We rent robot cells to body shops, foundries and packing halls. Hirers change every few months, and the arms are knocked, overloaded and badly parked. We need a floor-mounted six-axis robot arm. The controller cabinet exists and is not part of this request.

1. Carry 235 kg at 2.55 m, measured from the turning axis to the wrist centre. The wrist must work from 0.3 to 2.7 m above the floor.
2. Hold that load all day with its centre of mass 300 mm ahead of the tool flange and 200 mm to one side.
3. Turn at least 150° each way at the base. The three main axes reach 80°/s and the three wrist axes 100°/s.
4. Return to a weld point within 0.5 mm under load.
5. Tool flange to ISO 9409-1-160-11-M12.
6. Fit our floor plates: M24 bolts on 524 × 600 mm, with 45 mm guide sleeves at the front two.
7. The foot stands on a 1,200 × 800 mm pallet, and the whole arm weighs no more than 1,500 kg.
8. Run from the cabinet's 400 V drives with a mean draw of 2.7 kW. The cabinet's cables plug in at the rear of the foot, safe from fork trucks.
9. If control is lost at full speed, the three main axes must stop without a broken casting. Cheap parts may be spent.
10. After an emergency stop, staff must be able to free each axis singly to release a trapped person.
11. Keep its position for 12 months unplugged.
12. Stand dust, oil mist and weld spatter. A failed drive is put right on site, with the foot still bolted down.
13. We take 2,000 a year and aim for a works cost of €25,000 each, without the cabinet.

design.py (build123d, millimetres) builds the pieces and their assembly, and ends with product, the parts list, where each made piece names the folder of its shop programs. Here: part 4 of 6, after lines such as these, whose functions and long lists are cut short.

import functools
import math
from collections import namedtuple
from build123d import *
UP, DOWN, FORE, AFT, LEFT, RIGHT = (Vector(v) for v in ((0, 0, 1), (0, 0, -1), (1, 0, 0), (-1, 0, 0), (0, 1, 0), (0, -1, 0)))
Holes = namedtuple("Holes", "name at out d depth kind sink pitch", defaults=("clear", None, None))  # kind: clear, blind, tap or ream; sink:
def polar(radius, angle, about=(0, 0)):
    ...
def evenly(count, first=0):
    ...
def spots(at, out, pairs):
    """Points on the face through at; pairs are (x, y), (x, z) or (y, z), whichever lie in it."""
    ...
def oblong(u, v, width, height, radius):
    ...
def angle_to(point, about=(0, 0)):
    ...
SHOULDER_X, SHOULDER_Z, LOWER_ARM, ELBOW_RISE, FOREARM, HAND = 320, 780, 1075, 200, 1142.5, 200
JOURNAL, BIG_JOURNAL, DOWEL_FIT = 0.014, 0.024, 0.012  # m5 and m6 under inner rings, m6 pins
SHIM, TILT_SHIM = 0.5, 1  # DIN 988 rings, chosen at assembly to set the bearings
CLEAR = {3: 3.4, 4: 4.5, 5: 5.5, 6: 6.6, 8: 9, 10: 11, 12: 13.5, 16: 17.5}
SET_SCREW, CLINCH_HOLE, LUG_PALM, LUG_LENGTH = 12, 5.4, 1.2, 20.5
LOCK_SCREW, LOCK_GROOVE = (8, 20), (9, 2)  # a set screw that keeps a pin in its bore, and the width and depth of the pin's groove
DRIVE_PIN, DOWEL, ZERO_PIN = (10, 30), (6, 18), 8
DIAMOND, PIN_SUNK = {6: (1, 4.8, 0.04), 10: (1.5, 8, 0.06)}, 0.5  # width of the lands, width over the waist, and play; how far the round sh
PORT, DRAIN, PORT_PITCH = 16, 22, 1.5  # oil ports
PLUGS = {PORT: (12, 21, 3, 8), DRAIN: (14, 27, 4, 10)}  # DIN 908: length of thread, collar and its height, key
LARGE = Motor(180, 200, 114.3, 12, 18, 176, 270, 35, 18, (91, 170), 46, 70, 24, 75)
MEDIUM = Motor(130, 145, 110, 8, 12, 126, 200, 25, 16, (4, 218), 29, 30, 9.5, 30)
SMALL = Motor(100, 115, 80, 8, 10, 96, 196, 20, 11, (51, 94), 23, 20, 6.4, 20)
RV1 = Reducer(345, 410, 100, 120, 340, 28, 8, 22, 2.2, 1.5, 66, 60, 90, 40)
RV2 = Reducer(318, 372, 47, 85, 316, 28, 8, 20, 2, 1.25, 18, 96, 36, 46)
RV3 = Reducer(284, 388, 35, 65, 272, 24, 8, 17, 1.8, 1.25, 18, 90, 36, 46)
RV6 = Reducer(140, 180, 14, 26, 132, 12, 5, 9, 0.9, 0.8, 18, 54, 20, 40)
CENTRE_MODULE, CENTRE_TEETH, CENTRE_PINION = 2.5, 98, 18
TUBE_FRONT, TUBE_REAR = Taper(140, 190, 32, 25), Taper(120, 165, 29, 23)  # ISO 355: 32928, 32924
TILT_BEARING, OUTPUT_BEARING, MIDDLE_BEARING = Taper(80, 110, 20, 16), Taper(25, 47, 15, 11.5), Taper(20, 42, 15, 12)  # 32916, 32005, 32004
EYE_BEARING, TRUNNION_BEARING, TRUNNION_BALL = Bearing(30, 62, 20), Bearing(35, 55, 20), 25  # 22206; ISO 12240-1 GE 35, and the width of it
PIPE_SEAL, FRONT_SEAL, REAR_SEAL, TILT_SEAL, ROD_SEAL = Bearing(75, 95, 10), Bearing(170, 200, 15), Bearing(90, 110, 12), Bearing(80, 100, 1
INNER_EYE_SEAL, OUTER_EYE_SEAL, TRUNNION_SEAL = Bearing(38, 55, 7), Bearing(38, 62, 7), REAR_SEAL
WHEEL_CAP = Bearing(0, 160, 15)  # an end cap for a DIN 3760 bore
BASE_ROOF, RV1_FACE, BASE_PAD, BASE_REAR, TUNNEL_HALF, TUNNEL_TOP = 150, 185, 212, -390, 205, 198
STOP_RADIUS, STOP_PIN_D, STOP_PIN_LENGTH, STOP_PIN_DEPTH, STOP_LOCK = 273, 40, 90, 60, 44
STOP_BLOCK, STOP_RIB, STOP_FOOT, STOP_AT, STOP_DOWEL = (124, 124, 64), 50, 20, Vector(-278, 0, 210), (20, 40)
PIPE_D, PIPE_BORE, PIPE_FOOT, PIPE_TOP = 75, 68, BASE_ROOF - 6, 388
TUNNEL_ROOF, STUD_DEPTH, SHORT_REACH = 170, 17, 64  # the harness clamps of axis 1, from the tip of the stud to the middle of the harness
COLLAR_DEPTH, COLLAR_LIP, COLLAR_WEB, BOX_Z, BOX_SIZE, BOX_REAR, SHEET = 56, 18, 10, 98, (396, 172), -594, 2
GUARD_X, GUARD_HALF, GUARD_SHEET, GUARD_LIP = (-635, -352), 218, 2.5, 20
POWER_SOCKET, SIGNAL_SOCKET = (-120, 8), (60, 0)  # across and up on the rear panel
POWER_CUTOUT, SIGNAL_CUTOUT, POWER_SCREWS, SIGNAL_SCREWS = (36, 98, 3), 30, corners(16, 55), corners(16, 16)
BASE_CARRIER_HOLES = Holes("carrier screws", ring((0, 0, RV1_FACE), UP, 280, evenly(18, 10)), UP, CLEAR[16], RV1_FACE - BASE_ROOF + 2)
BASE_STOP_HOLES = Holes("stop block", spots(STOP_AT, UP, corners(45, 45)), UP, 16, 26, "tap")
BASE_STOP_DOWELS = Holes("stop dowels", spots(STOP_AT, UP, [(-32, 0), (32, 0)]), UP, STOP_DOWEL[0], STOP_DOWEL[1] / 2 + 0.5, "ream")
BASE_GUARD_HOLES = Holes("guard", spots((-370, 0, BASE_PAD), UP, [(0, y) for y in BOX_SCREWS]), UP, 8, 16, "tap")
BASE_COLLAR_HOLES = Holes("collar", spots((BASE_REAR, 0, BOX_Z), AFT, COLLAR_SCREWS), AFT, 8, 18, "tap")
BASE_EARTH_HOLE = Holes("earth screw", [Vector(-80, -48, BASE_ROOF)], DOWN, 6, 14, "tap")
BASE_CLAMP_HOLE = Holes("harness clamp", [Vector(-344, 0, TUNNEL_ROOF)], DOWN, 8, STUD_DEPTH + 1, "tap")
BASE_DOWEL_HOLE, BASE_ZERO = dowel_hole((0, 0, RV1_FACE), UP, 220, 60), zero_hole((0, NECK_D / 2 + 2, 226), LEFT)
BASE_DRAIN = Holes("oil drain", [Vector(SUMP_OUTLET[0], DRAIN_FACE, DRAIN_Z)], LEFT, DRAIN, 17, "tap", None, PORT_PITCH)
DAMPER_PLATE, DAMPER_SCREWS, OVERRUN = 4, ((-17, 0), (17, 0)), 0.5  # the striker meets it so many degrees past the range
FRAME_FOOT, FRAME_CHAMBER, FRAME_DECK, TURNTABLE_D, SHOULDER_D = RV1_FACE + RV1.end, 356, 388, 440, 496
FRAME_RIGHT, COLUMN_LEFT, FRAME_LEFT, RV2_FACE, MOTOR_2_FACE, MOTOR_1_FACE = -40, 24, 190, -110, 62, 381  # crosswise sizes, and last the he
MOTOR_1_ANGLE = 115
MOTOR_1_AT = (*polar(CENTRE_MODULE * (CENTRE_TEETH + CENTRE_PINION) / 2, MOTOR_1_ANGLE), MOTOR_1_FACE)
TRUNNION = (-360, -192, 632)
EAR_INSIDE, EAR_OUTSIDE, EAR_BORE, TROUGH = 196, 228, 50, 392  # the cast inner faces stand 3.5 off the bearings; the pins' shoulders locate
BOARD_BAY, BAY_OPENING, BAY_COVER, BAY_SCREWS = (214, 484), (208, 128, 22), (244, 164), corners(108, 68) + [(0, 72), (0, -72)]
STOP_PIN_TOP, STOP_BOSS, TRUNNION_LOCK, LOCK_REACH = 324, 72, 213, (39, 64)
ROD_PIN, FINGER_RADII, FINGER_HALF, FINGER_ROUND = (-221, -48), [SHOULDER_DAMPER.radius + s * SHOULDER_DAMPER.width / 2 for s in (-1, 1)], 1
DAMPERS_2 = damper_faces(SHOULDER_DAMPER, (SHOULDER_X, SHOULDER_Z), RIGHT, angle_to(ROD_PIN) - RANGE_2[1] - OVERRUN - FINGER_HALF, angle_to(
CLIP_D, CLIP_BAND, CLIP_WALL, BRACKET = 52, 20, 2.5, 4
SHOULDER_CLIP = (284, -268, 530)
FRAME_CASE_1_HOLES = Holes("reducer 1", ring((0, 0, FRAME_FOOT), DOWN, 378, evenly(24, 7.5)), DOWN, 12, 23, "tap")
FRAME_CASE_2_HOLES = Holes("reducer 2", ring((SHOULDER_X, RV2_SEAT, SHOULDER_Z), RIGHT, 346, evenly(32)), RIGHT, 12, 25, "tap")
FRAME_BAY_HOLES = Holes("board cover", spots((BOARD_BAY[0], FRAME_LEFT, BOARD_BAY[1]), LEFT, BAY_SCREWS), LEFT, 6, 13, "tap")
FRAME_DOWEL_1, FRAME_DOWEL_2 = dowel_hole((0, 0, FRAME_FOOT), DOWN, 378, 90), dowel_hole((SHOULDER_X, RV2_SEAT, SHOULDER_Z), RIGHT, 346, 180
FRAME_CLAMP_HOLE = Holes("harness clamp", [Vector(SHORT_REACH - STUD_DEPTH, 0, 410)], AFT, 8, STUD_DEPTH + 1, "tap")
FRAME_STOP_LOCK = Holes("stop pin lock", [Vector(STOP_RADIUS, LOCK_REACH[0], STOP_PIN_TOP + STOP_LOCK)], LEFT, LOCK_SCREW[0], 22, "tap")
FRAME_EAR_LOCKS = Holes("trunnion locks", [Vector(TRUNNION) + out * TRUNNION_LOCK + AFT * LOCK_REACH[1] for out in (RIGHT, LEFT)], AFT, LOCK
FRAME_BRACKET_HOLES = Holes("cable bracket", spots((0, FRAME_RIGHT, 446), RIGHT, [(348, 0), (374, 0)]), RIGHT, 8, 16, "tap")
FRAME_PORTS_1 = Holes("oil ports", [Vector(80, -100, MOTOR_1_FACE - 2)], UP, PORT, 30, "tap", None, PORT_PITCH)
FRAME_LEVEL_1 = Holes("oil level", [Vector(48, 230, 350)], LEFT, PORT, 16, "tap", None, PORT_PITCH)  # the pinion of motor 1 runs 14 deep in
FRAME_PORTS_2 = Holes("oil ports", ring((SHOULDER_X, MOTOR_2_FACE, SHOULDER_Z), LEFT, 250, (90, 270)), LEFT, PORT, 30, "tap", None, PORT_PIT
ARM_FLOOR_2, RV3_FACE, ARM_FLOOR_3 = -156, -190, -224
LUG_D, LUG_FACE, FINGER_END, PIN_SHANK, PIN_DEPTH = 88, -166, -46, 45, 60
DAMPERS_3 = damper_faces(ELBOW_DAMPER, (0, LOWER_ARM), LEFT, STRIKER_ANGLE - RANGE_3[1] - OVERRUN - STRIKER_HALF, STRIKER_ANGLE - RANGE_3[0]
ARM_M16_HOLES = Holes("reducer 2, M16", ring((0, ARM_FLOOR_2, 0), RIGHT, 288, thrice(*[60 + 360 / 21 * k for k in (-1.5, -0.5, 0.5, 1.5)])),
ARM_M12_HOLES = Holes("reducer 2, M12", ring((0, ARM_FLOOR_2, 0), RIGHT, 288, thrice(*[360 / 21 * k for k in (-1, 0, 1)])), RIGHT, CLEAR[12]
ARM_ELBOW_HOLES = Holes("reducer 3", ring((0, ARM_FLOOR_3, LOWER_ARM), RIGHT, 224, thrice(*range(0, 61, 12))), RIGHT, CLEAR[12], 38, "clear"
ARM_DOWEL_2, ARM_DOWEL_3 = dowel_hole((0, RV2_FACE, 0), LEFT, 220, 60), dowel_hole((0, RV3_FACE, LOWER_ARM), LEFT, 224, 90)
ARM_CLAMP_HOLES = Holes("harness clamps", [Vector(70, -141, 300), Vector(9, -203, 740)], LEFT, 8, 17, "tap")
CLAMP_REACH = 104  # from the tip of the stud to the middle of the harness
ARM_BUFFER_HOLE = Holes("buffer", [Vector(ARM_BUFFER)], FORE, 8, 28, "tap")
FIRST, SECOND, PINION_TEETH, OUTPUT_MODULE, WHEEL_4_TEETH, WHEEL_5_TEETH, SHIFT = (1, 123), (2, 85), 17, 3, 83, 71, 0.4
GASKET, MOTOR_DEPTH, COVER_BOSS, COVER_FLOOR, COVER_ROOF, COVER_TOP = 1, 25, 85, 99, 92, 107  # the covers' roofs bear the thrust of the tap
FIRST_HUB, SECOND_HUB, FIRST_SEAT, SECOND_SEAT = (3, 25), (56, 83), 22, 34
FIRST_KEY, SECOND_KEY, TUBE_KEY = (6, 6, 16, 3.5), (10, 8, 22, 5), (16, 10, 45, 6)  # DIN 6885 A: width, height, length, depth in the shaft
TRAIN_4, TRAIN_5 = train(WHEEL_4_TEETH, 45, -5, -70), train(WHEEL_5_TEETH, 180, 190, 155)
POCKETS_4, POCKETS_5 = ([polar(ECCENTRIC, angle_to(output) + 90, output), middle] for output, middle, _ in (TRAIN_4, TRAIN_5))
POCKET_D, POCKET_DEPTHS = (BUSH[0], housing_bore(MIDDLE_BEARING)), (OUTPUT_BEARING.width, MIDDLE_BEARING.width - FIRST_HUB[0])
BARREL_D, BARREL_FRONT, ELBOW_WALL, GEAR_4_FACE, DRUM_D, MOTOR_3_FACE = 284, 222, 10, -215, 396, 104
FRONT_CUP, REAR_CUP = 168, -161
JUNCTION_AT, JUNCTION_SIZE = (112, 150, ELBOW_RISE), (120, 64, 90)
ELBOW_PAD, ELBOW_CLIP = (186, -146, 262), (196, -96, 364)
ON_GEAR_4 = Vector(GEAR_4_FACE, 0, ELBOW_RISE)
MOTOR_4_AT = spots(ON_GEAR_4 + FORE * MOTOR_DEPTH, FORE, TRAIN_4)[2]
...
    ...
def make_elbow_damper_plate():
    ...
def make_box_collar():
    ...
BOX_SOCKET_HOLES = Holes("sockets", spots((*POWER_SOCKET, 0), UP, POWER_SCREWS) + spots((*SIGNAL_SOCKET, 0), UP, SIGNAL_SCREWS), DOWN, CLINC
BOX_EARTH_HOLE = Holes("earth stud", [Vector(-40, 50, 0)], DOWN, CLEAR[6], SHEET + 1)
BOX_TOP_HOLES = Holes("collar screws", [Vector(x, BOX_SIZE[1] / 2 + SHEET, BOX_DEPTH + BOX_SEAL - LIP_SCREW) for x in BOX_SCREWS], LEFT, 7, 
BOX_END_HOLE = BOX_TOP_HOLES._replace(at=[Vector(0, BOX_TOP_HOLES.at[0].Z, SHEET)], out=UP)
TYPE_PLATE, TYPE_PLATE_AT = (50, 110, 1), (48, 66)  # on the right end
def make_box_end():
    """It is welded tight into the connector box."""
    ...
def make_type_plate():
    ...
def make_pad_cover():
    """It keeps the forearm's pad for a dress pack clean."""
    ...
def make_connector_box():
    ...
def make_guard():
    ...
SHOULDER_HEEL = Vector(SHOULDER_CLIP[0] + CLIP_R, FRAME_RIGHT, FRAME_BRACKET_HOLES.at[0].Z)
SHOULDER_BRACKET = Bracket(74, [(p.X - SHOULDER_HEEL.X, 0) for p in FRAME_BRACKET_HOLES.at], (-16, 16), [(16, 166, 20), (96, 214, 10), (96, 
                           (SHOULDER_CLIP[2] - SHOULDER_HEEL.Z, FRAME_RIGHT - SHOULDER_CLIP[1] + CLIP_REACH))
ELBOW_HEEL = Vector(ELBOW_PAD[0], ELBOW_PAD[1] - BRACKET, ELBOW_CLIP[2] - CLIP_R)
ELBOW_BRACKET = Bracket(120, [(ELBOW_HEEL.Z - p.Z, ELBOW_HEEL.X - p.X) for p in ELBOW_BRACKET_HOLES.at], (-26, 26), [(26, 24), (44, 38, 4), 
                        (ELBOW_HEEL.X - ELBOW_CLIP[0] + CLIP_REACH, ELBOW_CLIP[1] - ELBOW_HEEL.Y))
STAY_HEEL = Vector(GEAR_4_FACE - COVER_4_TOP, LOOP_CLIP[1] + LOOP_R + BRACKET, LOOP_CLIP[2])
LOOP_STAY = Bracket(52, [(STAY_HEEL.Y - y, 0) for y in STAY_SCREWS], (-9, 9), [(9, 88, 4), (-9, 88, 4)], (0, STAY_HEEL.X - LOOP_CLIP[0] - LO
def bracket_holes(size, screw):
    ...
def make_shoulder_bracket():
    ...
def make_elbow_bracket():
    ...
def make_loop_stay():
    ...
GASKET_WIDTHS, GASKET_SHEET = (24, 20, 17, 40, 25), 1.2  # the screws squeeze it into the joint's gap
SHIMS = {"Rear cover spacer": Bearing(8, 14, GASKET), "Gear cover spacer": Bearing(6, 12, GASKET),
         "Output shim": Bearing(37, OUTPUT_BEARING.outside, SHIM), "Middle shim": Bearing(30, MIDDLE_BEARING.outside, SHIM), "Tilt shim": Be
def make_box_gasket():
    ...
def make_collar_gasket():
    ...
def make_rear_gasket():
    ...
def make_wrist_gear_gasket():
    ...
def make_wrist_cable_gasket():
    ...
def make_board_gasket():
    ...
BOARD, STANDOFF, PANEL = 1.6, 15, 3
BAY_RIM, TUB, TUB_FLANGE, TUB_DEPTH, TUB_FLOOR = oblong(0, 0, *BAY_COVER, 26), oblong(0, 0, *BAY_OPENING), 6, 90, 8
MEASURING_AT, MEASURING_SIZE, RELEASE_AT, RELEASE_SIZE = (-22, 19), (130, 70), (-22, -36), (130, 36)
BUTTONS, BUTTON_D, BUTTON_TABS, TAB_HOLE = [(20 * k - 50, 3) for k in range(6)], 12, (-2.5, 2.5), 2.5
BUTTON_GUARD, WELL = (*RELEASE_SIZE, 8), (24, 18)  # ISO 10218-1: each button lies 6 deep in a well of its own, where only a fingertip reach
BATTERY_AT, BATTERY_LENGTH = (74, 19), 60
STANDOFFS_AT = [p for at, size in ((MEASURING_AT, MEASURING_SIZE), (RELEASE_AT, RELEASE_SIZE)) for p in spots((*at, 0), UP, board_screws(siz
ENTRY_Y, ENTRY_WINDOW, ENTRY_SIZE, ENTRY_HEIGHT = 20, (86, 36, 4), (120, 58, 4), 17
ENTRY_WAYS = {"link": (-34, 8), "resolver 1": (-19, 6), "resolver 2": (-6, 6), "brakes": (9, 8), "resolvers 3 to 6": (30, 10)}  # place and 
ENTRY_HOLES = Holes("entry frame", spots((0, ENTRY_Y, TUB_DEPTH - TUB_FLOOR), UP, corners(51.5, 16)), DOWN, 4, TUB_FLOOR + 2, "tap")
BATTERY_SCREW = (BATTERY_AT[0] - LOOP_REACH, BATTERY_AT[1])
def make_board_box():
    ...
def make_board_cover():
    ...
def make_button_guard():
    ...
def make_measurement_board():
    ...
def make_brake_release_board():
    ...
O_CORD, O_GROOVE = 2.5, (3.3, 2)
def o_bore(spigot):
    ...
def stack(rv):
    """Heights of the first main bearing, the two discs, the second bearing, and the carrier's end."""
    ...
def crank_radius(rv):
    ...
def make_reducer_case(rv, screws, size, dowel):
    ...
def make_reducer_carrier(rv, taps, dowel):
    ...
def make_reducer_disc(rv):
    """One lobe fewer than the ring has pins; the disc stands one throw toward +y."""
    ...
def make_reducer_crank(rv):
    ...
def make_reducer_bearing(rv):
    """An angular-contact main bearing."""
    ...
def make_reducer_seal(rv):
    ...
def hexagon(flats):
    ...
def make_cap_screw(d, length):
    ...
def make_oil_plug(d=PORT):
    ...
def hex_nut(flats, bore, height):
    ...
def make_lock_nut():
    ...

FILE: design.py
def make_tab_washer():
    """As fitted, with one tab bent into a slot of the nut."""
    (ring_d, over, thick, tab), bore, slot = TAB_WASHER, TUBE_THREAD[0] / 2, NUT_SIZE[0] / 2 - 4.5
    with BuildPart() as washer:
        with BuildSketch():
            Circle(ring_d / 2)
            with PolarLocations(over / 2, 18, 360 / 19, 360 * 18 / 19):
                Rectangle(over / 4, 10, align=(Align.MAX, Align.CENTER))
            Circle(bore + 0.2, mode=Mode.SUBTRACT)
            with Locations((bore - 5, 0)):
                Rectangle(10, tab, align=(Align.MIN, Align.CENTER))
        extrude(amount=thick)
        add(prism(side(0), contour([(bore, 0), (slot + thick, 0), (slot + thick, 9), (slot, 9), (slot, thick), (bore, thick)]), -5, 5))
    return washer.part


def make_shim(size):
    return sleeve(size.bore + 0.1, size.outside - 0.1, 0, size.width)


def make_set_screw(d, length=SET_SCREW):
    with BuildPart() as screw:  # ISO 4026
        add(turned([(0, -length), (d / 2 - 0.6, -length), (d / 2, 0.6 - length), (d / 2, 0), (0, 0)]))
        add(prism(Plane.XY, hexagon(d / 2), -4.7, 0), mode=Mode.SUBTRACT)
    return screw.part


def make_locking_nut():
    with BuildPart() as nut:  # ISO 7040 M6
        add([hex_nut(10, 6, 5.2), turned([(3, 5.2), (4.7, 5.2), (4, 7), (3, 7)])])
    return nut.part


def make_clinch_nut():
    return turned([(2, -0.9), (CLINCH_HOLE / 2, -0.9), (CLINCH_HOLE / 2, 0), (3.95, 0), (3.95, 2), (2, 2)])


def make_circlip():
    inner, lug, back, eye, wide, gap = CIRCLIP[0] / 2, 9.6, 9, 3.5, 7, 9.8
    off = (gap + wide) / 2
    with BuildPart() as clip:
        with BuildSketch() as flat:
            with Locations((0, 0.2 * back)):
                Circle(inner + 0.8 * back)
            with Locations((-off, -0.6 * inner), (off, -0.6 * inner)):
                Rectangle(wide, inner + lug, align=(Align.CENTER, Align.MAX))
            Circle(inner + lug, mode=Mode.INTERSECT)
            Circle(inner, mode=Mode.SUBTRACT)
            Rectangle(gap, inner + 2 * lug, align=(Align.CENTER, Align.MAX), mode=Mode.SUBTRACT)
            fillet(flat.vertices(), 0.15 * back)
            with Locations(*[(x, -math.sqrt((inner + lug - eye) ** 2 - off ** 2)) for x in (-off, off)]):
                Circle(eye / 2, mode=Mode.SUBTRACT)
        extrude(amount=CIRCLIP[1])
    return clip.part


def make_eye_circlip():
    outer, lug, back, eye, wide, gap = EYE_CIRCLIP[0] / 2, 7, 5.5, 2.5, 6, 16
    off = (gap + wide) / 2
    with BuildPart() as clip:
        with BuildSketch():
            Circle(outer)
            with Locations((0, -0.2 * back)):
                Circle(outer - 0.8 * back, mode=Mode.SUBTRACT)
            with Locations((-off, 0), (off, 0)):
                Rectangle(wide, outer, align=(Align.CENTER, Align.MAX))
            Circle(outer, mode=Mode.INTERSECT)
            Circle(outer - lug, mode=Mode.SUBTRACT)
            Rectangle(gap, 2 * outer, align=(Align.CENTER, Align.MAX), mode=Mode.SUBTRACT)
            with Locations(*[(x, -math.sqrt((outer - lug + eye) ** 2 - off ** 2)) for x in (-off, off)]):
                Circle(eye / 2, mode=Mode.SUBTRACT)
        extrude(amount=EYE_CIRCLIP[1])
    return clip.part

def make_key(key):
    return key_seat(key, 2 * key[3], 0)


def make_dowel(d, length):
    return turned(stepped(-length / 2, (d + DOWEL_FIT, length / 2)))


def make_diamond_pin(d, length):
    """The round shank is pressed in. The head is relieved along x, and bears on two lands across it."""
    land, waist, play = DIAMOND[d]
    tip = math.sqrt((d - play) ** 2 - land ** 2) / 2 * waist / (waist - land)
    with BuildPart() as pin:
        add(turned(stepped(-length / 2, (d + DOWEL_FIT, -PIN_SUNK), (d - play, length / 2))))
        with BuildSketch(Plane.XY.offset(-PIN_SUNK)):
            Circle(d)
            Polygon((waist / 2, 0), (0, tip), (-waist / 2, 0), (0, -tip), mode=Mode.SUBTRACT)
        extrude(amount=length, mode=Mode.SUBTRACT)
    return pin.part


def make_taper_cup(size):
    r, h = size.outside / 2, (size.outside - size.bore) / 2
    return turned([(r - 0.42 * h, 0), (r, 0, 0.6), (r, size.cup), (r - 0.14 * h, size.cup)])


def make_taper_cone(size):
    """The inner ring; its rollers and cage are drawn as one band."""
    a, h, w = size.bore / 2, (size.outside - size.bore) / 2, size.width
    race = lambda z: (size.outside / 2 - 0.42 * h + 0.28 * h * z / size.cup - 0.04, z)
    return turned([(a, 0), (a + 0.2 * h, 0), (a + 0.2 * h, 0.14 * w), race(0.08 * w), race(0.75 * w), (a + 0.5 * h, 0.82 * w), (a + 0.5 * h, w), (a, w, 0.6)])


def make_spherical_ring(size, inner):
    """One ring of a self-aligning bearing, about its middle; the inner one carries the rollers or the liner."""
    with BuildPart() as race:
        add(sleeve(size.bore, size.outside, -size.width / 2, size.width / 2))
        Sphere(0.44 * size.outside + 0.03 * (not inner), mode=Mode.INTERSECT if inner else Mode.SUBTRACT)
    return race.part


def make_grease_nipple():
    with BuildPart() as nipple:  # DIN 3405 A
        add([sleeve(0, EYE_NIPPLE_HOLE.d, -6, 0), prism(Plane.XY, hexagon(7), 0, 3)])
        add(turned([(0, 1.5), (2.5, 3), (0, 3)]), mode=Mode.SUBTRACT)
    return nipple.part


def make_lip_seal(size):
    a, r, w = size.bore / 2, size.outside / 2, size.width
    return turned([(a + 1, 0), (r, 0), (r, w), (r - 1.5, w), (r - 1.5, 2), (a + 2.5, 2), (a + 2.5, 0.9 * w), (a, 0.8 * w), (a, 0.6 * w)])


def make_end_cap(size):
    r, w = size.outside / 2, size.width
    return turned([(0, w - 2), (r - 2.5, w - 2), (r - 2.5, 0), (r - 0.5, 0), (r, 1.5), (r, w), (0, w)])


def make_breather():
    with BuildPart() as plug:
        add([sleeve(0, PORT, -PLUGS[PORT][0], 0), prism(Plane.XY, hexagon(22), 0, 6), turned([(0, 6), (15, 6), (15, 17, 4), (0, 17)])])
    return plug.part


def make_o_ring(spigot):
    with BuildPart() as cord:
        Torus((o_bore(spigot) + O_CORD) / 2, O_CORD / 2)
    return cord.part


def make_p_clip(d):
    r = d / 2 + CLIP_WALL
    with BuildPart() as clip:  # DIN 3016
        with BuildSketch():
            Circle(r)
            with Locations((r, 0)):
                Rectangle(CLIP_WALL, r + 22, align=Align.MAX)
            Circle(d / 2, mode=Mode.SUBTRACT)
        extrude(amount=CLIP_BAND / 2, both=True)
        machine(Holes("screw", [Vector(r, -r - 12, 0)], FORE, CLEAR[6], CLIP_WALL + 1))
    return clip.part


def make_stud_clamp(reach, d=CLIP_D):
    """A rubber-lined pipe clamp on an M8 stud, whose tip is the origin; its swivel, hinge and latch are left off."""
    r = d / 2 + CLIP_WALL
    with BuildPart() as clamp:
        add([sleeve(d, 2 * r, -CLIP_BAND / 2, CLIP_BAND / 2, facing(DOWN * reach, LEFT)), sleeve(0, ARM_CLAMP_HOLES.d, r - reach, 0),
             prism(Plane.XY, hexagon(13), r - 1.5 - reach, r + 10 - reach)])
    return clamp.part


def make_earth_lug():
    with BuildPart() as lug:
        add([prism(Plane.XY, belt([(0, 0, 5.5), (10, 0, 3)]), 0, LUG_PALM), sleeve(0, 6.8, 12, LUG_LENGTH, across(0, 3.5))])
        Hole(3.2)
    return lug.part


def make_entry_frame():
    """Its two halves and their slit grommets are drawn as one."""
    with BuildPart() as frame:
        with BuildSketch():
            RectangleRounded(*ENTRY_SIZE)
            for x, y, d in [(x, 0, d) for x, d in ENTRY_WAYS.values()] + [(p.X, p.Y - ENTRY_Y, CLEAR[ENTRY_HOLES.d]) for p in ENTRY_HOLES.at]:
                with Locations((x, y)):
                    Circle(d / 2, mode=Mode.SUBTRACT)
        extrude(amount=ENTRY_HEIGHT)
    return frame.part


def make_coupling():
    """A plug in its cable socket."""
    r, half = LOOP_CLIP_D / 2, COUPLING_LENGTH / 2
    return turned([(0, -half), (r - 4, -half), (r - 1.5, 6 - half), (r - 1.5, -16), (r, -15), (r, 15), (r - 1.5, 16), (r - 1.5, half - 6), (r - 4, half), (0, half)])


def make_power_socket():
    with BuildPart() as socket:
        add([prism(Plane.XY, belt(oblong(0, 0, *size)), *span) for size, span in (((44, 122, 4), (-4, 0)), ((40, 98, 5), (-26, -4)), ((34, 96, 4), (0, 22)))])
        add(prism(Plane.XY, belt(oblong(0, 0, 34, 90, 3)), -26, -12), mode=Mode.SUBTRACT)
        machine(Holes("screws", spots((0, 0, 0), UP, POWER_SCREWS), UP, CLEAR[4], 5))
    return socket.part


def make_signal_socket():
    with BuildPart() as socket:
        add([prism(Plane.XY, belt(oblong(0, 0, 42, 42, 4)), -4, 0), turned([(0, 22), (14, 22), (14, -22), (11, -22), (11, -10), (0, -10)])])
        machine(Holes("screws", spots((0, 0, 0), UP, SIGNAL_SCREWS), UP, CLEAR[4], 5))
    return socket.part


GLAND = 12
GLANDS = [(40, RIGHT, 30), (4, RIGHT, 30), (-30, RIGHT, 18), (40, LEFT, 20), (14, LEFT, 16), (-20, LEFT, 16), (-44, LEFT, 16)]


def make_junction_box():
    length, height, width = JUNCTION_SIZE
    with BuildPart() as box:
        add([drafted(Plane.XY, oblong(0, 0, length, width, 8), height, edge=4, draft=0), prism(Plane.XY, belt(oblong(0, 0, length + 34, 24, 4)), 0, 4),
             *[boss(Vector(x, 0, height / 2) + out * (width / 2 + GLAND), out, d, GLAND + 2, 0, 0) for x, out, d in GLANDS]])
        machine(Holes("screws", [Vector(p.X - JUNCTION_AT[0], 0, 0) for p in ELBOW_JUNCTION_HOLES.at], DOWN, CLEAR[6], 5))
    return box.part


def make_battery():
    r, half = LOOP_CLIP_D / 2, BATTERY_LENGTH / 2
    return turned([(0, -half), (r, -half, 2), (r, half, 2), (0, half)])


def make_push_button():
    """Sealed from the front; the head bears on z = 0. The plunger is drawn as part of the body."""
    r, deep = BUTTON_D / 2, PANEL + STANDOFF
    with BuildPart() as button:
        add(turned([(0, -deep), (r - 1, -deep), (r - 1, -12), (r, -12), (r, 0), (r + 1, 0), (r + 1, 0.7), (r + 0.2, 1.5), (4.5, 1.5), (4.5, 1.8), (0, 1.8)]))
        with Locations(*[(x, 0, -deep - 2.5) for x in BUTTON_TABS]):
            Box(0.5, 2.2, 5)
    return button.part


# ================================================================ assembly
WORLD = Location()
GEARS_4 = ELBOW * Plane(ON_GEAR_4, x_dir=RIGHT, z_dir=AFT).location
GEARS_5, CABLE_SIDE = WRIST * side(-CHEEK_FACE).location, WRIST * facing((0, CHEEK_FACE, 0), LEFT).location
TUBE, DISC, CAN = ELBOW * across(0, ELBOW_RISE).location, WRIST * across(0).location, BALANCER * across(0).location
CAP = WRIST * facing((TILT_REAR, 0, 0), AFT).location
PIN = ARM * facing((ROD_PIN[0], LUG_FACE, ROD_PIN[1]), RIGHT).location
EARS = [facing(TRUNNION, out).location for out in (RIGHT, LEFT)]
COLLAR, BOX, GUARD = facing((BASE_REAR - GASKET, 0, BOX_Z), AFT).location, across(BOX_REAR, BOX_Z).location, facing((0, 0, BASE_PAD + GUARD_SHEET), DOWN).location
BOX_ENDS = [BOX * Rot(0, 0, a) * across(BOX_SIZE[0] / 2).location for a in evenly(2)]
BAY = facing((BOARD_BAY[0], FRAME_LEFT + TUB_FLANGE, BOARD_BAY[1]), LEFT).location
BATTERY = BAY * Plane((*BATTERY_AT, -LOOP_R), x_dir=UP, z_dir=LEFT).location
FLIP, SQUEEZE = Rot(180, 0, 0), (GASKET_SHEET - GASKET) / 2
MEASURING, RELEASE = BAY * Pos(*MEASURING_AT, -STANDOFF) * FLIP, BAY * Pos(*RELEASE_AT, -STANDOFF - BOARD)
JUNCTION = ELBOW * facing(JUNCTION_AT, LEFT).location
BRACKETS = [facing(SHOULDER_HEEL, RIGHT).location, ELBOW * Plane(ELBOW_HEEL, x_dir=DOWN, z_dir=LEFT).location, ELBOW * Plane(STAY_HEEL, x_dir=RIGHT, z_dir=AFT).location]
REDUCER_AT = {1: Pos(0, 0, RV1_FACE), 2: ARM * facing((0, RV2_FACE, 0), LEFT).location, 3: ARM * facing((0, RV3_FACE, LOWER_ARM), LEFT).location * Rot(0, 0, 30), 6: WRIST * facing((RV6_FACE, 0, 0), AFT).location}
REDUCERS = {1: RV1, 2: RV2, 3: RV3, 6: RV6}
MOTOR_AT = {1: Pos(MOTOR_1_AT) * Rot(0, 0, 180), 2: Plane((SHOULDER_X, MOTOR_2_FACE, SHOULDER_Z), x_dir=AFT, z_dir=LEFT).location, 3: ELBOW * facing((0, MOTOR_3_FACE, 0), LEFT).location,
            4: ELBOW * facing(MOTOR_4_AT, FORE).location * Rot(0, 0, -90), 5: WRIST * facing(MOTOR_5_AT, LEFT).location * Rot(0, 0, 25), 6: WRIST * facing((MOTOR_6_FACE, 0, 0), AFT).location}
MOTORS = {1: LARGE, 2: LARGE, 3: LARGE, 4: MEDIUM, 5: MEDIUM, 6: SMALL}
MOTOR_ON = {1: "frame", 2: "frame", 3: "elbow", 4: "elbow", 5: "forearm", 6: "tilt"}
CASE_ON, CARRIER_ON = {1: "frame", 2: "frame", 3: "elbow", 6: "tilt"}, {1: "base", 2: "lower arm", 3: "lower arm", 6: "tool"}
SIZE_NAME = {LARGE: "Large", MEDIUM: "Medium", SMALL: "Small"}
PLACES, BODIES, SCREW_SIZES = {}, {"base": []}, {}


def lifted(place, z):
    return place * Pos(0, 0, z)


def point(place, *p):
    return (place * Pos(*p)).position


def way(place, v=UP):
    return point(place, Vector(v)) - place.position


def fitted(name, body, piece, *places):
    """Copies of a piece, each noted under the body that carries it; several bodies share the copies evenly."""
    bodies = [body] if isinstance(body, str) else body
    for k, place in enumerate(places):
        PLACES.setdefault(name, []).append(place)
        BODIES.setdefault(bodies[k * len(bodies) // len(places)], []).append(f"{name}-{len(PLACES[name])}")
    return [place * piece for place in places]


def heads(place, holes, grip, turn=1):
    """Where the screws of these holes bear: grip above the holes' face; turn -1 if they come from the other side."""
    return [place * facing(p + holes.out * grip, holes.out * turn).location for p in holes.at]


def clocking(place, holes, locator):
    """Where the diamond pin stands in the last of these holes, with its relief toward the pilot or round dowel."""
    pin = heads(place, holes, 0)[-1]
    return pin * Rot(0, 0, angle_to(tuple((pin.inverse() * locator).position)))


def screws(name, body, d, length, places):
    SCREW_SIZES[name] = (d, length)
    return fitted(name, body, make_cap_screw(d, length), *places)


def motor_parts(size, part, piece, *inside, body=None):
    axes = [k for k in MOTORS if MOTORS[k] is size]
    return fitted(f"{SIZE_NAME[size]} motor {part}", [body.format(k) if body else MOTOR_ON[k] for k in axes], piece, *[MOTOR_AT[k] * place for k in axes for place in inside or [WORLD]])


def motor_bearings(size):
    return [Pos(0, 0, round(share * size.length, 1)) for share in (0.02, 0.6)]


def socket(size):
    return across(*size.socket).location


def seen_from(axis, place, holes):
    return [tuple(point(REDUCER_AT[axis].inverse() * place, p))[:2] for p in holes.at]


def dowelled(axis, dowels):
    place, hole = dowels[axis]
    return *seen_from(axis, place, hole), hole.d, hole.depth


def locking(holes, reach, pin):
    return heads(WORLD, holes, pin / 2 - LOCK_GROOVE[1] + LOCK_SCREW[1] - reach)


def cranks(axis):
    return [REDUCER_AT[axis] * Pos(polar(crank_radius(REDUCERS[axis]), a)) for a in evenly(3)]


def discs(axis):
    rv = REDUCERS[axis]
    return [REDUCER_AT[axis] * Pos(0, rv.throw, stack(rv)[1]), REDUCER_AT[axis] * Pos(0, -rv.throw, stack(rv)[2] + rv.disc) * FLIP]


def inner_bodies(kind, axis):
    return [f"{kind} {axis}{letter}" for letter in ("abc" if kind == "crank" else "ab")]


def meshing(turn, toward, driver, driven):
    """How far a gear is turned to mesh with one that stands at turn and sees it in the direction toward."""
    return toward + 180 + 180 / driven - (turn - toward) * driver / driven


def sun_place(axis):
    return REDUCER_AT[axis] * Rot(0, 0, meshing(0, 180, REDUCERS[axis].planet, REDUCERS[axis].sun))


def train_places(place, centres, wheel, turn):
    found, last = [], (0, 0)
    for at, driver in zip(centres, (wheel, SECOND[1], FIRST[1])):
        turn = meshing(turn, math.degrees(math.atan2(at[1] - last[1], at[0] - last[0])), driver, PINION_TEETH)
        found.append(place * Pos(last := at) * Rot(0, 0, turn))
    return found


OUTPUTS, MIDDLES, INPUTS = zip(train_places(GEARS_4, flipped(TRAIN_4), WHEEL_4_TEETH, 180), train_places(GEARS_5, TRAIN_5, WHEEL_5_TEETH, 0))
OUTPUT_CUPS = [p for s in OUTPUTS for p in (lifted(s, -OUTPUT_BEARING.width), lifted(s, COVER_FLOOR) * FLIP)]
MIDDLE_CUPS = [p for s in MIDDLES for p in (lifted(s, -POCKET_DEPTHS[1]), lifted(s, COVER_FLOOR) * FLIP)]
BUSHES = [gears * Pos(pocket) * Rot(0, 0, angle_to(centre, pocket)) * end for gears, (pocket, centre) in ((GEARS_4, flipped((POCKETS_4[0], TRAIN_4[0]))), (GEARS_5, (POCKETS_5[0], TRAIN_5[0])))
          for end in (Pos(0, 0, -POCKET_DEPTHS[0]), Pos(0, 0, COVER_FLOOR + SHIM) * FLIP)]
TILT_CUPS = [lifted(cheek, TILT_CUP - CHEEK_FACE) for cheek in (GEARS_5, CABLE_SIDE)]
PINION_1 = Pos(*MOTOR_1_AT[:2], RV1_FACE) * Rot(0, 0, meshing(meshing(0, 180, RV1.planet, RV1.sun), MOTOR_1_ANGLE, CENTRE_TEETH, CENTRE_PINION))
DAMPERS = [face.location for face in DAMPERS_2] + [ARM * face.location for face in DAMPERS_3]
EYE = lifted(CAN, ROD_REACH) * Rot(0, 0, -90)
COUPLING = WRIST * Plane((COUPLING_AT[0], CHEEK_FACE + LOOP_R, COUPLING_AT[1]), x_dir=RIGHT, z_dir=FORE).location
CASE_DOWELS = {1: (WORLD, FRAME_DOWEL_1), 2: (WORLD, FRAME_DOWEL_2), 3: (ELBOW, ELBOW_CASE_DOWEL), 6: (WRIST, TILT_DOWEL_HOLE)}
CARRIER_DOWELS = {1: (WORLD, BASE_DOWEL_HOLE), 2: (ARM, ARM_DOWEL_2), 3: (ARM, ARM_DOWEL_3), 6: (DISC, DISC_DOWEL_HOLE)}
COVER_PINS = [(ELBOW, ELBOW_DOWEL_HOLES), (WRIST, WRIST_DOWEL_HOLES)]
ROUND_DOWELS = [heads(*pair, 0)[0] for pair in COVER_PINS]
EARTH_LUGS = [p * Rot(0, 0, 180) for p in heads(WORLD, BASE_EARTH_HOLE, 0) + heads(BOX, BOX_EARTH_HOLE, -SHEET, -1)]
LOOP_CLAMP = heads(ELBOW, ELBOW_CLAMP_HOLE, -STUD_DEPTH, -1)[0] * Rot(0, 0, 90)
CLIP_SCREWS = [*heads(BRACKETS[0], bracket_holes(SHOULDER_BRACKET, 6)[1], CLIP_WALL), *heads(BRACKETS[1], bracket_holes(ELBOW_BRACKET, 6)[1], CLIP_WALL),
               *heads(BRACKETS[2], bracket_holes(LOOP_STAY, 6)[1], -BRACKET - CLIP_WALL, -1)]
CARRIER_TAPS = {
    1: [(p, 16, 27) for p in seen_from(1, WORLD, BASE_CARRIER_HOLES)],
    2: [(p, d, 27) for holes, d in ((ARM_M16_HOLES, 16), (ARM_M12_HOLES, 12)) for p in seen_from(2, ARM, holes)],
    3: [(p, 12, 22) for p in seen_from(3, ARM, ARM_ELBOW_HOLES)],
    6: [(p, 10, 17) for p in seen_from(6, DISC, DISC_SCREW_HOLES)],
}
GEAR_HOUSINGS, OUTPUT_SHAFTS, MIDDLE_SHAFTS = ["elbow", "forearm"], ["output shaft 4", "output shaft 5"], ["middle shaft 4", "middle shaft 5"]

if __name__ == "__main__":
    assembly = Compound(children=[
        *fitted("Base", "base", make_base(), WORLD),  # Base
        *fitted("Cable pipe", "base", make_cable_pipe(), WORLD),  # Cable pipe
        *fitted("Pipe bush", "base", make_pipe_bush(), Pos(0, 0, PIPE_FOOT) * FLIP, Pos(0, 0, PIPE_TOP)),  # Pipe bush
        *fitted("Harness clamp", ["base", "frame"], make_stud_clamp(SHORT_REACH), heads(WORLD, BASE_CLAMP_HOLE, -STUD_DEPTH, -1)[0] * Rot(0, 0, 90), *heads(WORLD, FRAME_CLAMP_HOLE, -STUD_DEPTH, -1)),  # Harness clamp
        *fitted("Stop block", "base", make_stop_block(), Pos(STOP_AT)),  # Stop block
        *fitted("Stop dowel", "base", make_dowel(*STOP_DOWEL), *heads(WORLD, BASE_STOP_DOWELS, 0)),  # Stop dowel
        *screws("Stop block screw", "base", 16, 40, heads(WORLD, BASE_STOP_HOLES, STOP_FOOT - STOP_SPOT[1])),  # Stop block screw
        *screws("Base screw", "base", 16, 60, heads(WORLD, BASE_CARRIER_HOLES, BASE_ROOF - RV1_FACE, -1)),  # Base screw
        *fitted("Collar gasket", "base", make_collar_gasket(), lifted(COLLAR, -GASKET - SQUEEZE)),  # Collar gasket
        *fitted("Box collar", "base", make_box_collar(), COLLAR),  # Box collar
        *screws("Collar screw", "base", 8, 25, heads(WORLD, BASE_COLLAR_HOLES, COLLAR_WEB + GASKET)),  # Collar screw
        *fitted("Connector box", "base", make_connector_box(), BOX),  # Connector box
        *fitted("Box end", "base", make_box_end(), *BOX_ENDS),  # Box end
        *fitted("Type plate", "base", make_type_plate(), BOX_ENDS[1] * Pos(-TYPE_PLATE_AT[0], TYPE_PLATE_AT[1], SHEET)),  # Type plate
        *fitted("Box gasket", "base", make_box_gasket(), lifted(COLLAR, COLLAR_DEPTH + (BOX_SEAL - BOX_SEAL_SHEET) / 2)),  # Box gasket
        *screws("Box screw", "base", 6, 12, heads(BOX, BOX_TOP_HOLES, 0) + [p for end in BOX_ENDS for p in heads(end, BOX_END_HOLE, 0)]),  # Box screw
        *fitted("Power socket", "base", make_power_socket(), BOX * Pos(POWER_SOCKET)),  # Power socket
        *fitted("Signal socket", "base", make_signal_socket(), BOX * Pos(SIGNAL_SOCKET)),  # Signal socket
        *screws("Socket screw", "base", 4, 10, heads(BOX, BOX_SOCKET_HOLES, 4)),  # Socket screw
        *fitted("Socket nut", "base", make_clinch_nut(), *heads(BOX, BOX_SOCKET_HOLES, -SHEET, -1)),  # Socket nut
        *fitted("Earth lug", "base", make_earth_lug(), *EARTH_LUGS),  # Earth lug
        *screws("Earth screw", "base", 6, 12, heads(WORLD, BASE_EARTH_HOLE, LUG_PALM) + heads(BOX, BOX_EARTH_HOLE, 0)),  # Earth screw
        *fitted("Earth nut", "base", make_locking_nut(), lifted(EARTH_LUGS[1], LUG_PALM)),  # Earth nut
        *fitted("Base O ring", "base", make_o_ring(MEDIUM.spigot), Pos(0, 0, RV1_FACE - O_GROOVE[1] / 2)),  # Base O ring
        *fitted("Guard", "base", make_guard(), GUARD),  # Guard
        *screws("Guard screw", "base", 8, 16, heads(WORLD, BASE_GUARD_HOLES, GUARD_SHEET)),  # Guard screw
        *fitted("Frame", "frame", make_frame(), WORLD),  # Frame
        *screws("Neck screw", "frame", 12, 40, heads(WORLD, FRAME_CASE_1_HOLES, RV1.end - RV1.start)),  # Neck screw
        *fitted("Pipe seal", "frame", make_lip_seal(PIPE_SEAL), Pos(0, 0, FRAME_CHAMBER + 11) * FLIP),  # Pipe seal
        *fitted("Stop pin", "frame", make_stop_pin(), Pos(STOP_RADIUS, 0, STOP_PIN_TOP)),  # Stop pin
        *fitted("Lock screw", "frame", make_set_screw(*LOCK_SCREW), *locking(FRAME_STOP_LOCK, LOCK_REACH[0], STOP_PIN_D), *locking(FRAME_EAR_LOCKS, LOCK_REACH[1], EAR_BORE)),  # Lock screw
        *screws("Shoulder gearbox screw", "frame", 12, 60, heads(WORLD, FRAME_CASE_2_HOLES, RV2.end - RV2.start)),  # Shoulder gearbox screw
        *fitted("Shoulder damper plate", "frame", make_shoulder_damper_plate(), *DAMPERS[:2]),  # Shoulder damper plate
        *fitted("Shoulder damper", "frame", make_shoulder_damper(), *[lifted(p, DAMPER_PLATE) for p in DAMPERS[:2]]),  # Shoulder damper

        *fitted("Elbow damper plate", "lower arm", make_elbow_damper_plate(), *DAMPERS[2:]),  # Elbow damper plate
        *fitted("Elbow damper", "lower arm", make_elbow_damper(), *[lifted(p, DAMPER_PLATE) for p in DAMPERS[2:]]),  # Elbow damper
        *screws("Damper screw", ["frame", "lower arm"], 6, 16, [p * Pos(*at, DAMPER_PLATE) for p in DAMPERS for at in DAMPER_SCREWS]),  # Damper screw
        *fitted("Board cover", "frame", make_board_cover(), BAY),  # Board cover
        *fitted("Board gasket", "frame", make_board_gasket(), lifted(BAY * FLIP, -SQUEEZE)),  # Board gasket
        *fitted("Board box", "frame", make_board_box(), BAY * FLIP),  # Board box
        *fitted("Cable entry", "frame", make_entry_frame(), BAY * FLIP * Pos(0, ENTRY_Y, TUB_DEPTH)),  # Cable entry
        *screws("Entry screw", "frame", 4, 25, heads(BAY * FLIP, ENTRY_HOLES, -TUB_FLOOR - ENTRY_HEIGHT, -1)),  # Entry screw
        *screws("Board cover screw", "frame", 6, 20, heads(WORLD, FRAME_BAY_HOLES, TUB_FLANGE + PANEL)),  # Board cover screw
        *fitted("Standoff", "frame", hex_nut(5.5, 3, STANDOFF), *[lifted(BAY * Pos(p), -STANDOFF) for p in STANDOFFS_AT]),  # Standoff
        *screws("Standoff screw", "frame", 3, 8, [lifted(BAY * Pos(p), PANEL) for p in STANDOFFS_AT[:4]]),  # Standoff screw
        *fitted("Button guard", "frame", make_button_guard(), BAY * Pos(*RELEASE_AT, PANEL)),  # Button guard
        *screws("Button guard screw", "frame", 3, 16, [lifted(BAY * Pos(p), PANEL + BUTTON_GUARD[2]) for p in STANDOFFS_AT[4:]]),  # Button guard screw
        *fitted("Measurement board", "frame", make_measurement_board(), MEASURING),  # Measurement board
        *fitted("Brake release board", "frame", make_brake_release_board(), RELEASE),  # Brake release board
        *fitted("Push button", "frame", make_push_button(), *[RELEASE * Pos(*p, BOARD + STANDOFF + PANEL) for p in BUTTONS]),  # Push button
        *fitted("Button nut", "frame", hex_nut(14, BUTTON_D, 3), *[RELEASE * Pos(*p, BOARD + STANDOFF) * FLIP for p in BUTTONS]),  # Button nut
        *screws("Board screw", "frame", 3, 8, [lifted(BAY * Pos(p), -STANDOFF - BOARD) * FLIP for p in STANDOFFS_AT]),  # Board screw
        *fitted("Battery", "frame", make_battery(), BATTERY),  # Battery
        *fitted("Battery clip", "frame", make_p_clip(LOOP_CLIP_D), BATTERY),  # Battery clip
        *screws("Battery screw", "frame", 6, 16, [BAY * Pos(*BATTERY_SCREW, PANEL)]),  # Battery screw
        *fitted("Battery nut", "frame", make_locking_nut(), BAY * Pos(*BATTERY_SCREW, -CLIP_WALL) * FLIP),  # Battery nut
        *fitted("Shoulder bracket", "frame", make_shoulder_bracket(), BRACKETS[0]),  # Shoulder bracket
        *fitted("Elbow bracket", "elbow", make_elbow_bracket(), BRACKETS[1]),  # Elbow bracket
        *screws("Bracket screw", ["frame", "elbow"], 8, 16, heads(WORLD, FRAME_BRACKET_HOLES, BRACKET) + heads(ELBOW, ELBOW_BRACKET_HOLES, BRACKET)),  # Bracket screw
        *fitted("Harness clip", ["frame", "elbow"], make_p_clip(CLIP_D), Pos(SHOULDER_CLIP), ELBOW * Plane(ELBOW_CLIP, x_dir=DOWN, z_dir=RIGHT).location),  # Harness clip
        *fitted("Loop stay", "elbow", make_loop_stay(), BRACKETS[2]),  # Loop stay
        *screws("Stay screw", "elbow", 6, 12, heads(GEARS_4, COVER_4_STAY, BRACKET)),  # Stay screw
        *fitted("Loop clip", "elbow", make_p_clip(LOOP_CLIP_D), ELBOW * Pos(LOOP_CLIP) * Rot(0, 0, 90)),  # Loop clip
        *fitted("Loop clamp", "elbow", make_stud_clamp(LOOP_CLAMP_REACH, LOOP_CLIP_D), LOOP_CLAMP),  # Loop clamp
        *screws("Clip screw", ["frame", "elbow", "elbow"], 6, 16, CLIP_SCREWS),  # Clip screw
        *fitted("Clip nut", ["frame", "elbow", "elbow"], make_locking_nut(), *[lifted(p, -CLIP_WALL - BRACKET) * FLIP for p in CLIP_SCREWS]),  # Clip nut
        *fitted("Lower arm", "lower arm", make_lower_arm(), ARM),  # Lower arm
        *screws("Shoulder screw M16", "lower arm", 16, 60, heads(ARM, ARM_M16_HOLES, -ARM_M16_HOLES.sink[1])),  # Shoulder screw M16
        *screws("Shoulder screw M12", "lower arm", 12, 60, heads(ARM, ARM_M12_HOLES, -ARM_M12_HOLES.sink[1])),  # Shoulder screw M12
        *screws("Elbow hub screw", "lower arm", 12, 50, heads(ARM, ARM_ELBOW_HOLES, -ARM_ELBOW_HOLES.sink[1])),  # Elbow hub screw
        *fitted("Arm clamp", "lower arm", make_stud_clamp(CLAMP_REACH), *heads(ARM, ARM_CLAMP_HOLES, 0)),  # Arm clamp
        *fitted("Rubber buffer", "lower arm", turned([(0, -20), (4, -20), (4, 0), (25, 0), (22, 16, 6), (0, 16)]), *heads(ARM, ARM_BUFFER_HOLE, 0)),  # Rubber buffer
        *fitted("Balancer housing", "balancer", make_balancer_housing(), BALANCER),  # Balancer housing
        *fitted("Rear plate", "balancer", make_rear_plate(), lifted(CAN, CAN_REAR) * FLIP),  # Rear plate
        *screws("Rear plate screw", "balancer", 10, 30, heads(BALANCER, CAN_PLATE_HOLES, REAR_PLATE)),  # Rear plate screw
        *fitted("Guide sleeve", "balancer", make_guide_sleeve(), CAN),  # Guide sleeve
        *screws("Sleeve screw", "balancer", 10, 30, heads(CAN, SLEEVE_HOLES, 0)),  # Sleeve screw
        *fitted("Liner", "balancer", make_liner(), lifted(CAN, LINER_AT[0]), lifted(CAN, LINER_AT[1] + LINER[1]) * FLIP),  # Liner
        *fitted("Rod wiper", "balancer", make_lip_seal(ROD_SEAL), lifted(CAN, SLEEVE_FRONT - ROD_SEAL.width)),  # Rod wiper
        *fitted("Outer spring", "balancer", make_outer_spring(), lifted(CAN, SPRING_FLOOR - spring_length(OUTER_SPRING))),  # Outer spring
        *fitted("Middle spring", "balancer", make_middle_spring(), lifted(CAN, SPRING_FLOOR - spring_length(MIDDLE_SPRING))),  # Middle spring
        *fitted("Inner spring", "balancer", make_inner_spring(), lifted(CAN, SPRING_FLOOR - spring_length(INNER_SPRING))),  # Inner spring
        *fitted("Trunnion bearing outer ring", "balancer", make_spherical_ring(TRUNNION_BEARING, False), *[lifted(ear, TRUNNION_MIDDLE) for ear in EARS]),  # Trunnion bearing outer ring
        *fitted("Trunnion bearing inner ring", "frame", make_spherical_ring(TRUNNION_BEARING._replace(width=TRUNNION_BALL), True), *[lifted(ear, TRUNNION_MIDDLE) for ear in EARS]),  # Trunnion bearing inner ring
        *fitted("Trunnion pin", "frame", make_trunnion_pin(), *EARS),  # Trunnion pin
        *fitted("Thread plug", ["frame", "balancer"], make_set_screw(12), *[p for ear in EARS for p in heads(ear, PULLER_HOLE, 0)], *heads(lifted(CAN, CAN_REAR) * FLIP, JACK_HOLES, 0)),  # Thread plug
        *fitted("Blanking screw", "balancer", make_set_screw(8), *heads(BALANCER, CAN_PLUG_HOLES, 0)),  # Blanking screw
        *fitted("Blanking screw", "forearm", make_set_screw(8), *heads(WRIST, WRIST_PLUG_HOLES, 0)),  # Blanking screw
        *fitted("Eye set screw", "rod", make_set_screw(6), *heads(lifted(CAN, PISTON_X), ROD_LOCK_HOLE, SET_SCREW - (ROD_D - ROD_THREAD) / 2)),  # Eye set screw
        *fitted("Piston rod", "rod", make_piston_rod(), lifted(CAN, PISTON_X)),  # Piston rod
        *fitted("Piston", "rod", make_piston(), lifted(CAN, PISTON_X)),  # Piston
        *fitted("Piston nut", "rod", hex_nut(36, ROD_THREAD, 21.5), lifted(CAN, PISTON_X - PISTON_HUB) * FLIP),  # Piston nut
        *fitted("Rod eye", "rod", make_rod_eye(), EYE),  # Rod eye
        *fitted("Grease nipple", ["rod", "balancer"], make_grease_nipple(), *heads(EYE, EYE_NIPPLE_HOLE, 0), *heads(CAN, SLEEVE_NIPPLE_HOLE, 0)),  # Grease nipple
        *fitted("Inner eye seal", "rod", make_lip_seal(INNER_EYE_SEAL), lifted(PIN, PIN_SHOULDER - 3) * FLIP),  # Inner eye seal
        *fitted("Outer eye seal", "rod", make_lip_seal(OUTER_EYE_SEAL), lifted(PIN, PIN_END + 3)),  # Outer eye seal
        *fitted("Eye circlip", "rod", make_eye_circlip(), lifted(PIN, PIN_END + 0.05)),  # Eye circlip
        *fitted("Eye bearing outer ring", "rod", make_spherical_ring(EYE_BEARING, False), lifted(PIN, (PIN_SHOULDER + PIN_END) / 2)),  # Eye bearing outer ring
        *fitted("Eye bearing inner ring", "lower arm", make_spherical_ring(EYE_BEARING, True), lifted(PIN, (PIN_SHOULDER + PIN_END) / 2)),  # Eye bearing inner ring
        *fitted("Rod pin", "lower arm", make_rod_pin(), PIN),  # Rod pin
        *fitted("Eye cap", "lower arm", make_eye_cap(), lifted(PIN, PIN_END)),  # Eye cap
        *screws("Eye cap screw", "lower arm", 12, 120, [lifted(PIN, PIN_END + EYE_CAP[-1][1])]),  # Eye cap screw
        *fitted("Elbow housing", "elbow", make_elbow_housing(), ELBOW),  # Elbow housing
        *screws("Elbow gearbox screw", "elbow", 12, 50, heads(ELBOW, ELBOW_CASE_HOLES, RV3.end - RV3.start)),  # Elbow gearbox screw
        *fitted("Junction box", "elbow", make_junction_box(), JUNCTION),  # Junction box
        *screws("Junction screw", "elbow", 6, 12, heads(ELBOW, ELBOW_JUNCTION_HOLES, 4)),  # Junction screw
        *fitted("Rear gasket", "elbow", make_rear_gasket(), lifted(GEARS_4, -SQUEEZE)),  # Rear gasket
        *fitted("Rear gear cover", "elbow", make_rear_gear_cover(), GEARS_4),  # Rear gear cover
        *screws("Rear cover screw", "elbow", 8, 35, heads(ELBOW, ELBOW_COVER_HOLES, COVER_4_FLANGE)),  # Rear cover screw
        *fitted("Front bearing cup", "elbow", make_taper_cup(TUBE_FRONT), lifted(TUBE, FRONT_CUP)),  # Front bearing cup
        *fitted("Front bearing cone", "forearm", make_taper_cone(TUBE_FRONT), lifted(TUBE, FRONT_CUP)),  # Front bearing cone
        *fitted("Rear bearing cup", "elbow", make_taper_cup(TUBE_REAR), lifted(TUBE, REAR_CUP) * FLIP),  # Rear bearing cup
        *fitted("Rear bearing cone", "forearm", make_taper_cone(TUBE_REAR), lifted(TUBE, REAR_CUP) * FLIP),  # Rear bearing cone
        *fitted("Front seal", "elbow", make_lip_seal(FRONT_SEAL), lifted(TUBE, BARREL_FRONT - 1) * FLIP),  # Front seal
        *fitted("Rear seal", "elbow", make_lip_seal(REAR_SEAL), lifted(GEARS_4, COVER_4_NOSE - 1) * FLIP),  # Rear seal
        *fitted("Forearm tube", "forearm", make_forearm_tube(), TUBE),  # Forearm tube
        *fitted("Pad cover", "forearm", make_pad_cover(), *heads(TUBE, TUBE_PAD_HOLE, 0)),  # Pad cover
        *screws("Pad screw", "forearm", 6, 12, heads(TUBE, TUBE_PAD_HOLE, SHEET)),  # Pad screw
        *fitted("Tab washer", "forearm", make_tab_washer(), lifted(TUBE, REAR_CUP - TUBE_REAR.width) * FLIP),  # Tab washer
        *fitted("Lock nut", "forearm", make_lock_nut(), lifted(TUBE, REAR_CUP - TUBE_REAR.width - TAB_WASHER[2]) * FLIP),  # Lock nut
        *fitted("Tube key", "forearm", make_key(TUBE_KEY), TUBE * Pos(WHEEL_4_SEAT / 2 - TUBE_KEY[3], 0, GEAR_4_FACE - sum(WHEEL_4_HUB) / 2)),  # Tube key
        *fitted("Axis 4 wheel", "forearm", make_axis_4_wheel(), GEARS_4 * Rot(0, 0, 180)),  # Axis 4 wheel
        *fitted("Circlip", "forearm", make_circlip(), lifted(GEARS_4, WHEEL_4_HUB[1] + 0.05)),  # Circlip
        *fitted("Output pinion", OUTPUT_SHAFTS, make_output_pinion(), *OUTPUTS),  # Output pinion
        *fitted("Second wheel", OUTPUT_SHAFTS, make_second_wheel(), *OUTPUTS),  # Second wheel
        *fitted("Second key", OUTPUT_SHAFTS, make_key(SECOND_KEY), *[s * Pos(SECOND_SEAT / 2 - SECOND_KEY[3], 0, sum(SECOND_HUB) / 2) for s in OUTPUTS]),  # Second key
        *fitted("Eccentric bush", GEAR_HOUSINGS, make_eccentric_bush(), *BUSHES),  # Eccentric bush
        *fitted("Output bearing cup", GEAR_HOUSINGS, make_taper_cup(OUTPUT_BEARING), *OUTPUT_CUPS),  # Output bearing cup
        *fitted("Output bearing cone", OUTPUT_SHAFTS, make_taper_cone(OUTPUT_BEARING), *OUTPUT_CUPS),  # Output bearing cone
        *fitted("Middle pinion", MIDDLE_SHAFTS, make_middle_pinion(), *MIDDLES),  # Middle pinion
        *fitted("First wheel", MIDDLE_SHAFTS, make_first_wheel(), *MIDDLES),  # First wheel
        *fitted("First key", MIDDLE_SHAFTS, make_key(FIRST_KEY), *[s * Pos(FIRST_SEAT / 2 - FIRST_KEY[3], 0, sum(FIRST_HUB) / 2) for s in MIDDLES]),  # First key
        *fitted("Middle bearing cup", GEAR_HOUSINGS, make_taper_cup(MIDDLE_BEARING), *MIDDLE_CUPS),  # Middle bearing cup
        *fitted("Middle bearing cone", MIDDLE_SHAFTS, make_taper_cone(MIDDLE_BEARING), *MIDDLE_CUPS),  # Middle bearing cone
        *fitted("Output shim", GEAR_HOUSINGS, make_shim(SHIMS["Output shim"]), *[lifted(s, COVER_FLOOR) for s in OUTPUTS]),  # Output shim
        *fitted("Middle shim", GEAR_HOUSINGS, make_shim(SHIMS["Middle shim"]), *[lifted(s, COVER_FLOOR) for s in MIDDLES]),  # Middle shim
        *fitted("Rear cover spacer", "elbow", make_shim(SHIMS["Rear cover spacer"]), *heads(ELBOW, ELBOW_COVER_HOLES, 0)),  # Rear cover spacer
        *fitted("Gear cover spacer", "forearm", make_shim(SHIMS["Gear cover spacer"]), *heads(WRIST, WRIST_GEAR_HOLES, 0)),  # Gear cover spacer
        *fitted("Motor pinion", ["rotor 4", "rotor 5"], make_motor_pinion(), *INPUTS),  # Motor pinion
        *fitted("Dowel", GEAR_HOUSINGS, make_dowel(*DOWEL), *ROUND_DOWELS),  # Dowel
        *fitted("Diamond pin", GEAR_HOUSINGS, make_diamond_pin(*DOWEL), *[clocking(*pair, dowel) for pair, dowel in zip(COVER_PINS, ROUND_DOWELS)]),  # Diamond pin
        *fitted("Diamond pin", "forearm", make_diamond_pin(*DOWEL), clocking(TUBE, TUBE_DOWEL_HOLE, TUBE)),  # Diamond pin
        *fitted("Diamond pin", ["tilt", "tool"], make_diamond_pin(*DOWEL), *[clocking(*of[6], REDUCER_AT[6]) for of in (CASE_DOWELS, CARRIER_DOWELS)]),  # Diamond pin
        *fitted("Gearbox dowel", [on[k] for on in (CASE_ON, CARRIER_ON) for k in (1, 2, 3)], make_diamond_pin(*DRIVE_PIN), *[clocking(*of[k], REDUCER_AT[k]) for of in (CASE_DOWELS, CARRIER_DOWELS) for k in (1, 2, 3)]),  # Gearbox dowel
        *fitted("Wrist housing", "forearm", make_wrist_housing(), WRIST),  # Wrist housing
        *screws("Wrist screw", "forearm", 12, 35, heads(WRIST, WRIST_TUBE_HOLES, TUBE_FLANGE[1] - TUBE_FLANGE[0])),  # Wrist screw
        *fitted("Wrist gear gasket", "forearm", make_wrist_gear_gasket(), lifted(GEARS_5, -SQUEEZE)),  # Wrist gear gasket
        *fitted("Wrist gear cover", "forearm", make_wrist_gear_cover(), GEARS_5),  # Wrist gear cover
        *screws("Gear cover screw", "forearm", 6, 20, heads(WRIST, WRIST_GEAR_HOLES, COVER_5_FLANGE)),  # Gear cover screw
        *fitted("Wrist cable gasket", "forearm", make_wrist_cable_gasket(), lifted(CABLE_SIDE, -SQUEEZE)),  # Wrist cable gasket
        *fitted("Wrist cable cover", "forearm", make_wrist_cable_cover(), CABLE_SIDE),  # Wrist cable cover
        *screws("Cable cover screw", "forearm", 6, 20, heads(WRIST, WRIST_CABLE_HOLES, COVER_5_FLANGE)),  # Cable cover screw
        *fitted("Coupling", "forearm", make_coupling(), COUPLING),  # Coupling
        *fitted("Coupling clip", "forearm", make_p_clip(LOOP_CLIP_D), COUPLING),  # Coupling clip
        *screws("Coupling screw", "forearm", 6, 12, heads(WRIST, WRIST_CLIP_HOLE, CLIP_WALL)),  # Coupling screw
        *fitted("Tilt seal", "forearm", make_lip_seal(TILT_SEAL), *[lifted(cheek, CHEEK_BOSS + 2 - CHEEK_FACE) for cheek in (GEARS_5, CABLE_SIDE)]),  # Tilt seal
        *fitted("Trunnion seal", "forearm", make_lip_seal(TRUNNION_SEAL), lifted(CABLE_SIDE, SEAL_BOSS[1] - 0.5) * FLIP),  # Trunnion seal
        *fitted("Tilt bearing cup", "forearm", make_taper_cup(TILT_BEARING), *TILT_CUPS),  # Tilt bearing cup
        *fitted("Tilt bearing cone", "tilt", make_taper_cone(TILT_BEARING), *TILT_CUPS),  # Tilt bearing cone
        *fitted("Tilt body", "tilt", make_tilt_body(), WRIST),  # Tilt body
        *fitted("Axis 5 wheel", "tilt", make_axis_5_wheel(), GEARS_5),  # Axis 5 wheel
        *fitted("Drive pin", "tilt", make_dowel(*DRIVE_PIN), *heads(WRIST, TILT_PIN_HOLES, 0)),  # Drive pin
        *fitted("Tilt shim", "tilt", make_shim(SHIMS["Tilt shim"]), lifted(CABLE_SIDE, HUB_SHOULDER)),  # Tilt shim
        *screws("Wheel screw", "tilt", 10, 80, heads(WRIST, TILT_HUB_HOLES[0], HUB_WEB - HUB_END)),  # Wheel screw
        *fitted("Wheel end cap", "tilt", make_end_cap(WHEEL_CAP), lifted(GEARS_5, CAP_SEAT)),  # Wheel end cap
        *fitted("Wrist trunnion", "tilt", make_wrist_trunnion(), CABLE_SIDE),  # Wrist trunnion
        *screws("Trunnion screw", "tilt", 10, 70, heads(WRIST, TILT_HUB_HOLES[1], TRUNNION_FLANGE - HUB_END)),  # Trunnion screw
        *fitted("Plug sleeve", "tilt", make_plug_sleeve(), MOTOR_AT[6] * socket(SMALL)),  # Plug sleeve
        *fitted("Sync block", "tilt", make_sync_block(), WRIST * Pos(SYNC_AT)),  # Sync block
        *screws("Sync screw", "tilt", 5, 25, heads(WRIST, TILT_SYNC_HOLES, SYNC_BLOCK[2])),  # Sync screw
        *fitted("Tilt cap", "tilt", make_tilt_cap(), CAP),  # Tilt cap
        *screws("Cap screw", "tilt", 5, 16, heads(WRIST, TILT_CAP_HOLES, 6)),  # Cap screw
        *screws("Hand gearbox screw", "tilt", 6, 25, heads(WRIST, TILT_CASE_HOLES, RV6.end - RV6.start)),  # Hand gearbox screw
        *fitted("Tool disc", "tool", make_tool_disc(), DISC),  # Tool disc
        *screws("Disc screw", "tool", 10, 20, heads(DISC, DISC_SCREW_HOLES, -DISC_SCREW_HOLES.sink[1])),  # Disc screw

        *fitted("Oil plug", "frame", make_oil_plug(), *[p for holes in (FRAME_PORTS_1, FRAME_LEVEL_1, FRAME_PORTS_2) for p in heads(WORLD, holes, 0)]),  # Oil plug
        *fitted("Oil plug", "elbow", make_oil_plug(), *heads(ELBOW, ELBOW_PORTS_3, 0), *heads(ELBOW, ELBOW_PORT_4, 0), *heads(GEARS_4, COVER_4_PORT, 0)),  # Oil plug
        *fitted("Oil plug", "forearm", make_oil_plug(), *heads(GEARS_5, COVER_5_PORTS, 0)),  # Oil plug
        *fitted("Oil plug", "tool", make_oil_plug(), REDUCER_AT[6] * FLIP),  # Oil plug
        *fitted("Breather", "balancer", make_breather(), *heads(BALANCER, CAN_PORT, 0)),  # Breather
        *fitted("Drain plug", "base", make_oil_plug(DRAIN), *heads(WORLD, BASE_DRAIN, 0)),  # Drain plug
        *fitted("Reducer 1 case", CASE_ON[1], make_reducer_case(RV1, seen_from(1, WORLD, FRAME_CASE_1_HOLES), 12, dowelled(1, CASE_DOWELS)), REDUCER_AT[1]),  # Reducer 1 case
        *fitted("Reducer 1 carrier", CARRIER_ON[1], make_reducer_carrier(RV1, CARRIER_TAPS[1], dowelled(1, CARRIER_DOWELS)), REDUCER_AT[1]),  # Reducer 1 carrier
        *fitted("Reducer 1 main bearing", CASE_ON[1], make_reducer_bearing(RV1), *[lifted(REDUCER_AT[1], z) for z in stack(RV1)[::3]]),  # Reducer 1 main bearing
        *fitted("Reducer 1 seal", CASE_ON[1], make_reducer_seal(RV1), lifted(REDUCER_AT[1], RV1.thick + 2)),  # Reducer 1 seal
        *fitted("Reducer 1 crankshaft", inner_bodies("crank", 1), make_reducer_crank(RV1), *cranks(1)),  # Reducer 1 crankshaft
        *fitted("Reducer 1 disc", inner_bodies("disc", 1), make_reducer_disc(RV1), *discs(1)),  # Reducer 1 disc
        *fitted("Reducer 1 O ring", CASE_ON[1], make_o_ring(RV1.body), lifted(REDUCER_AT[1], RV1.end - O_GROOVE[1] / 2)),  # Reducer 1 O ring
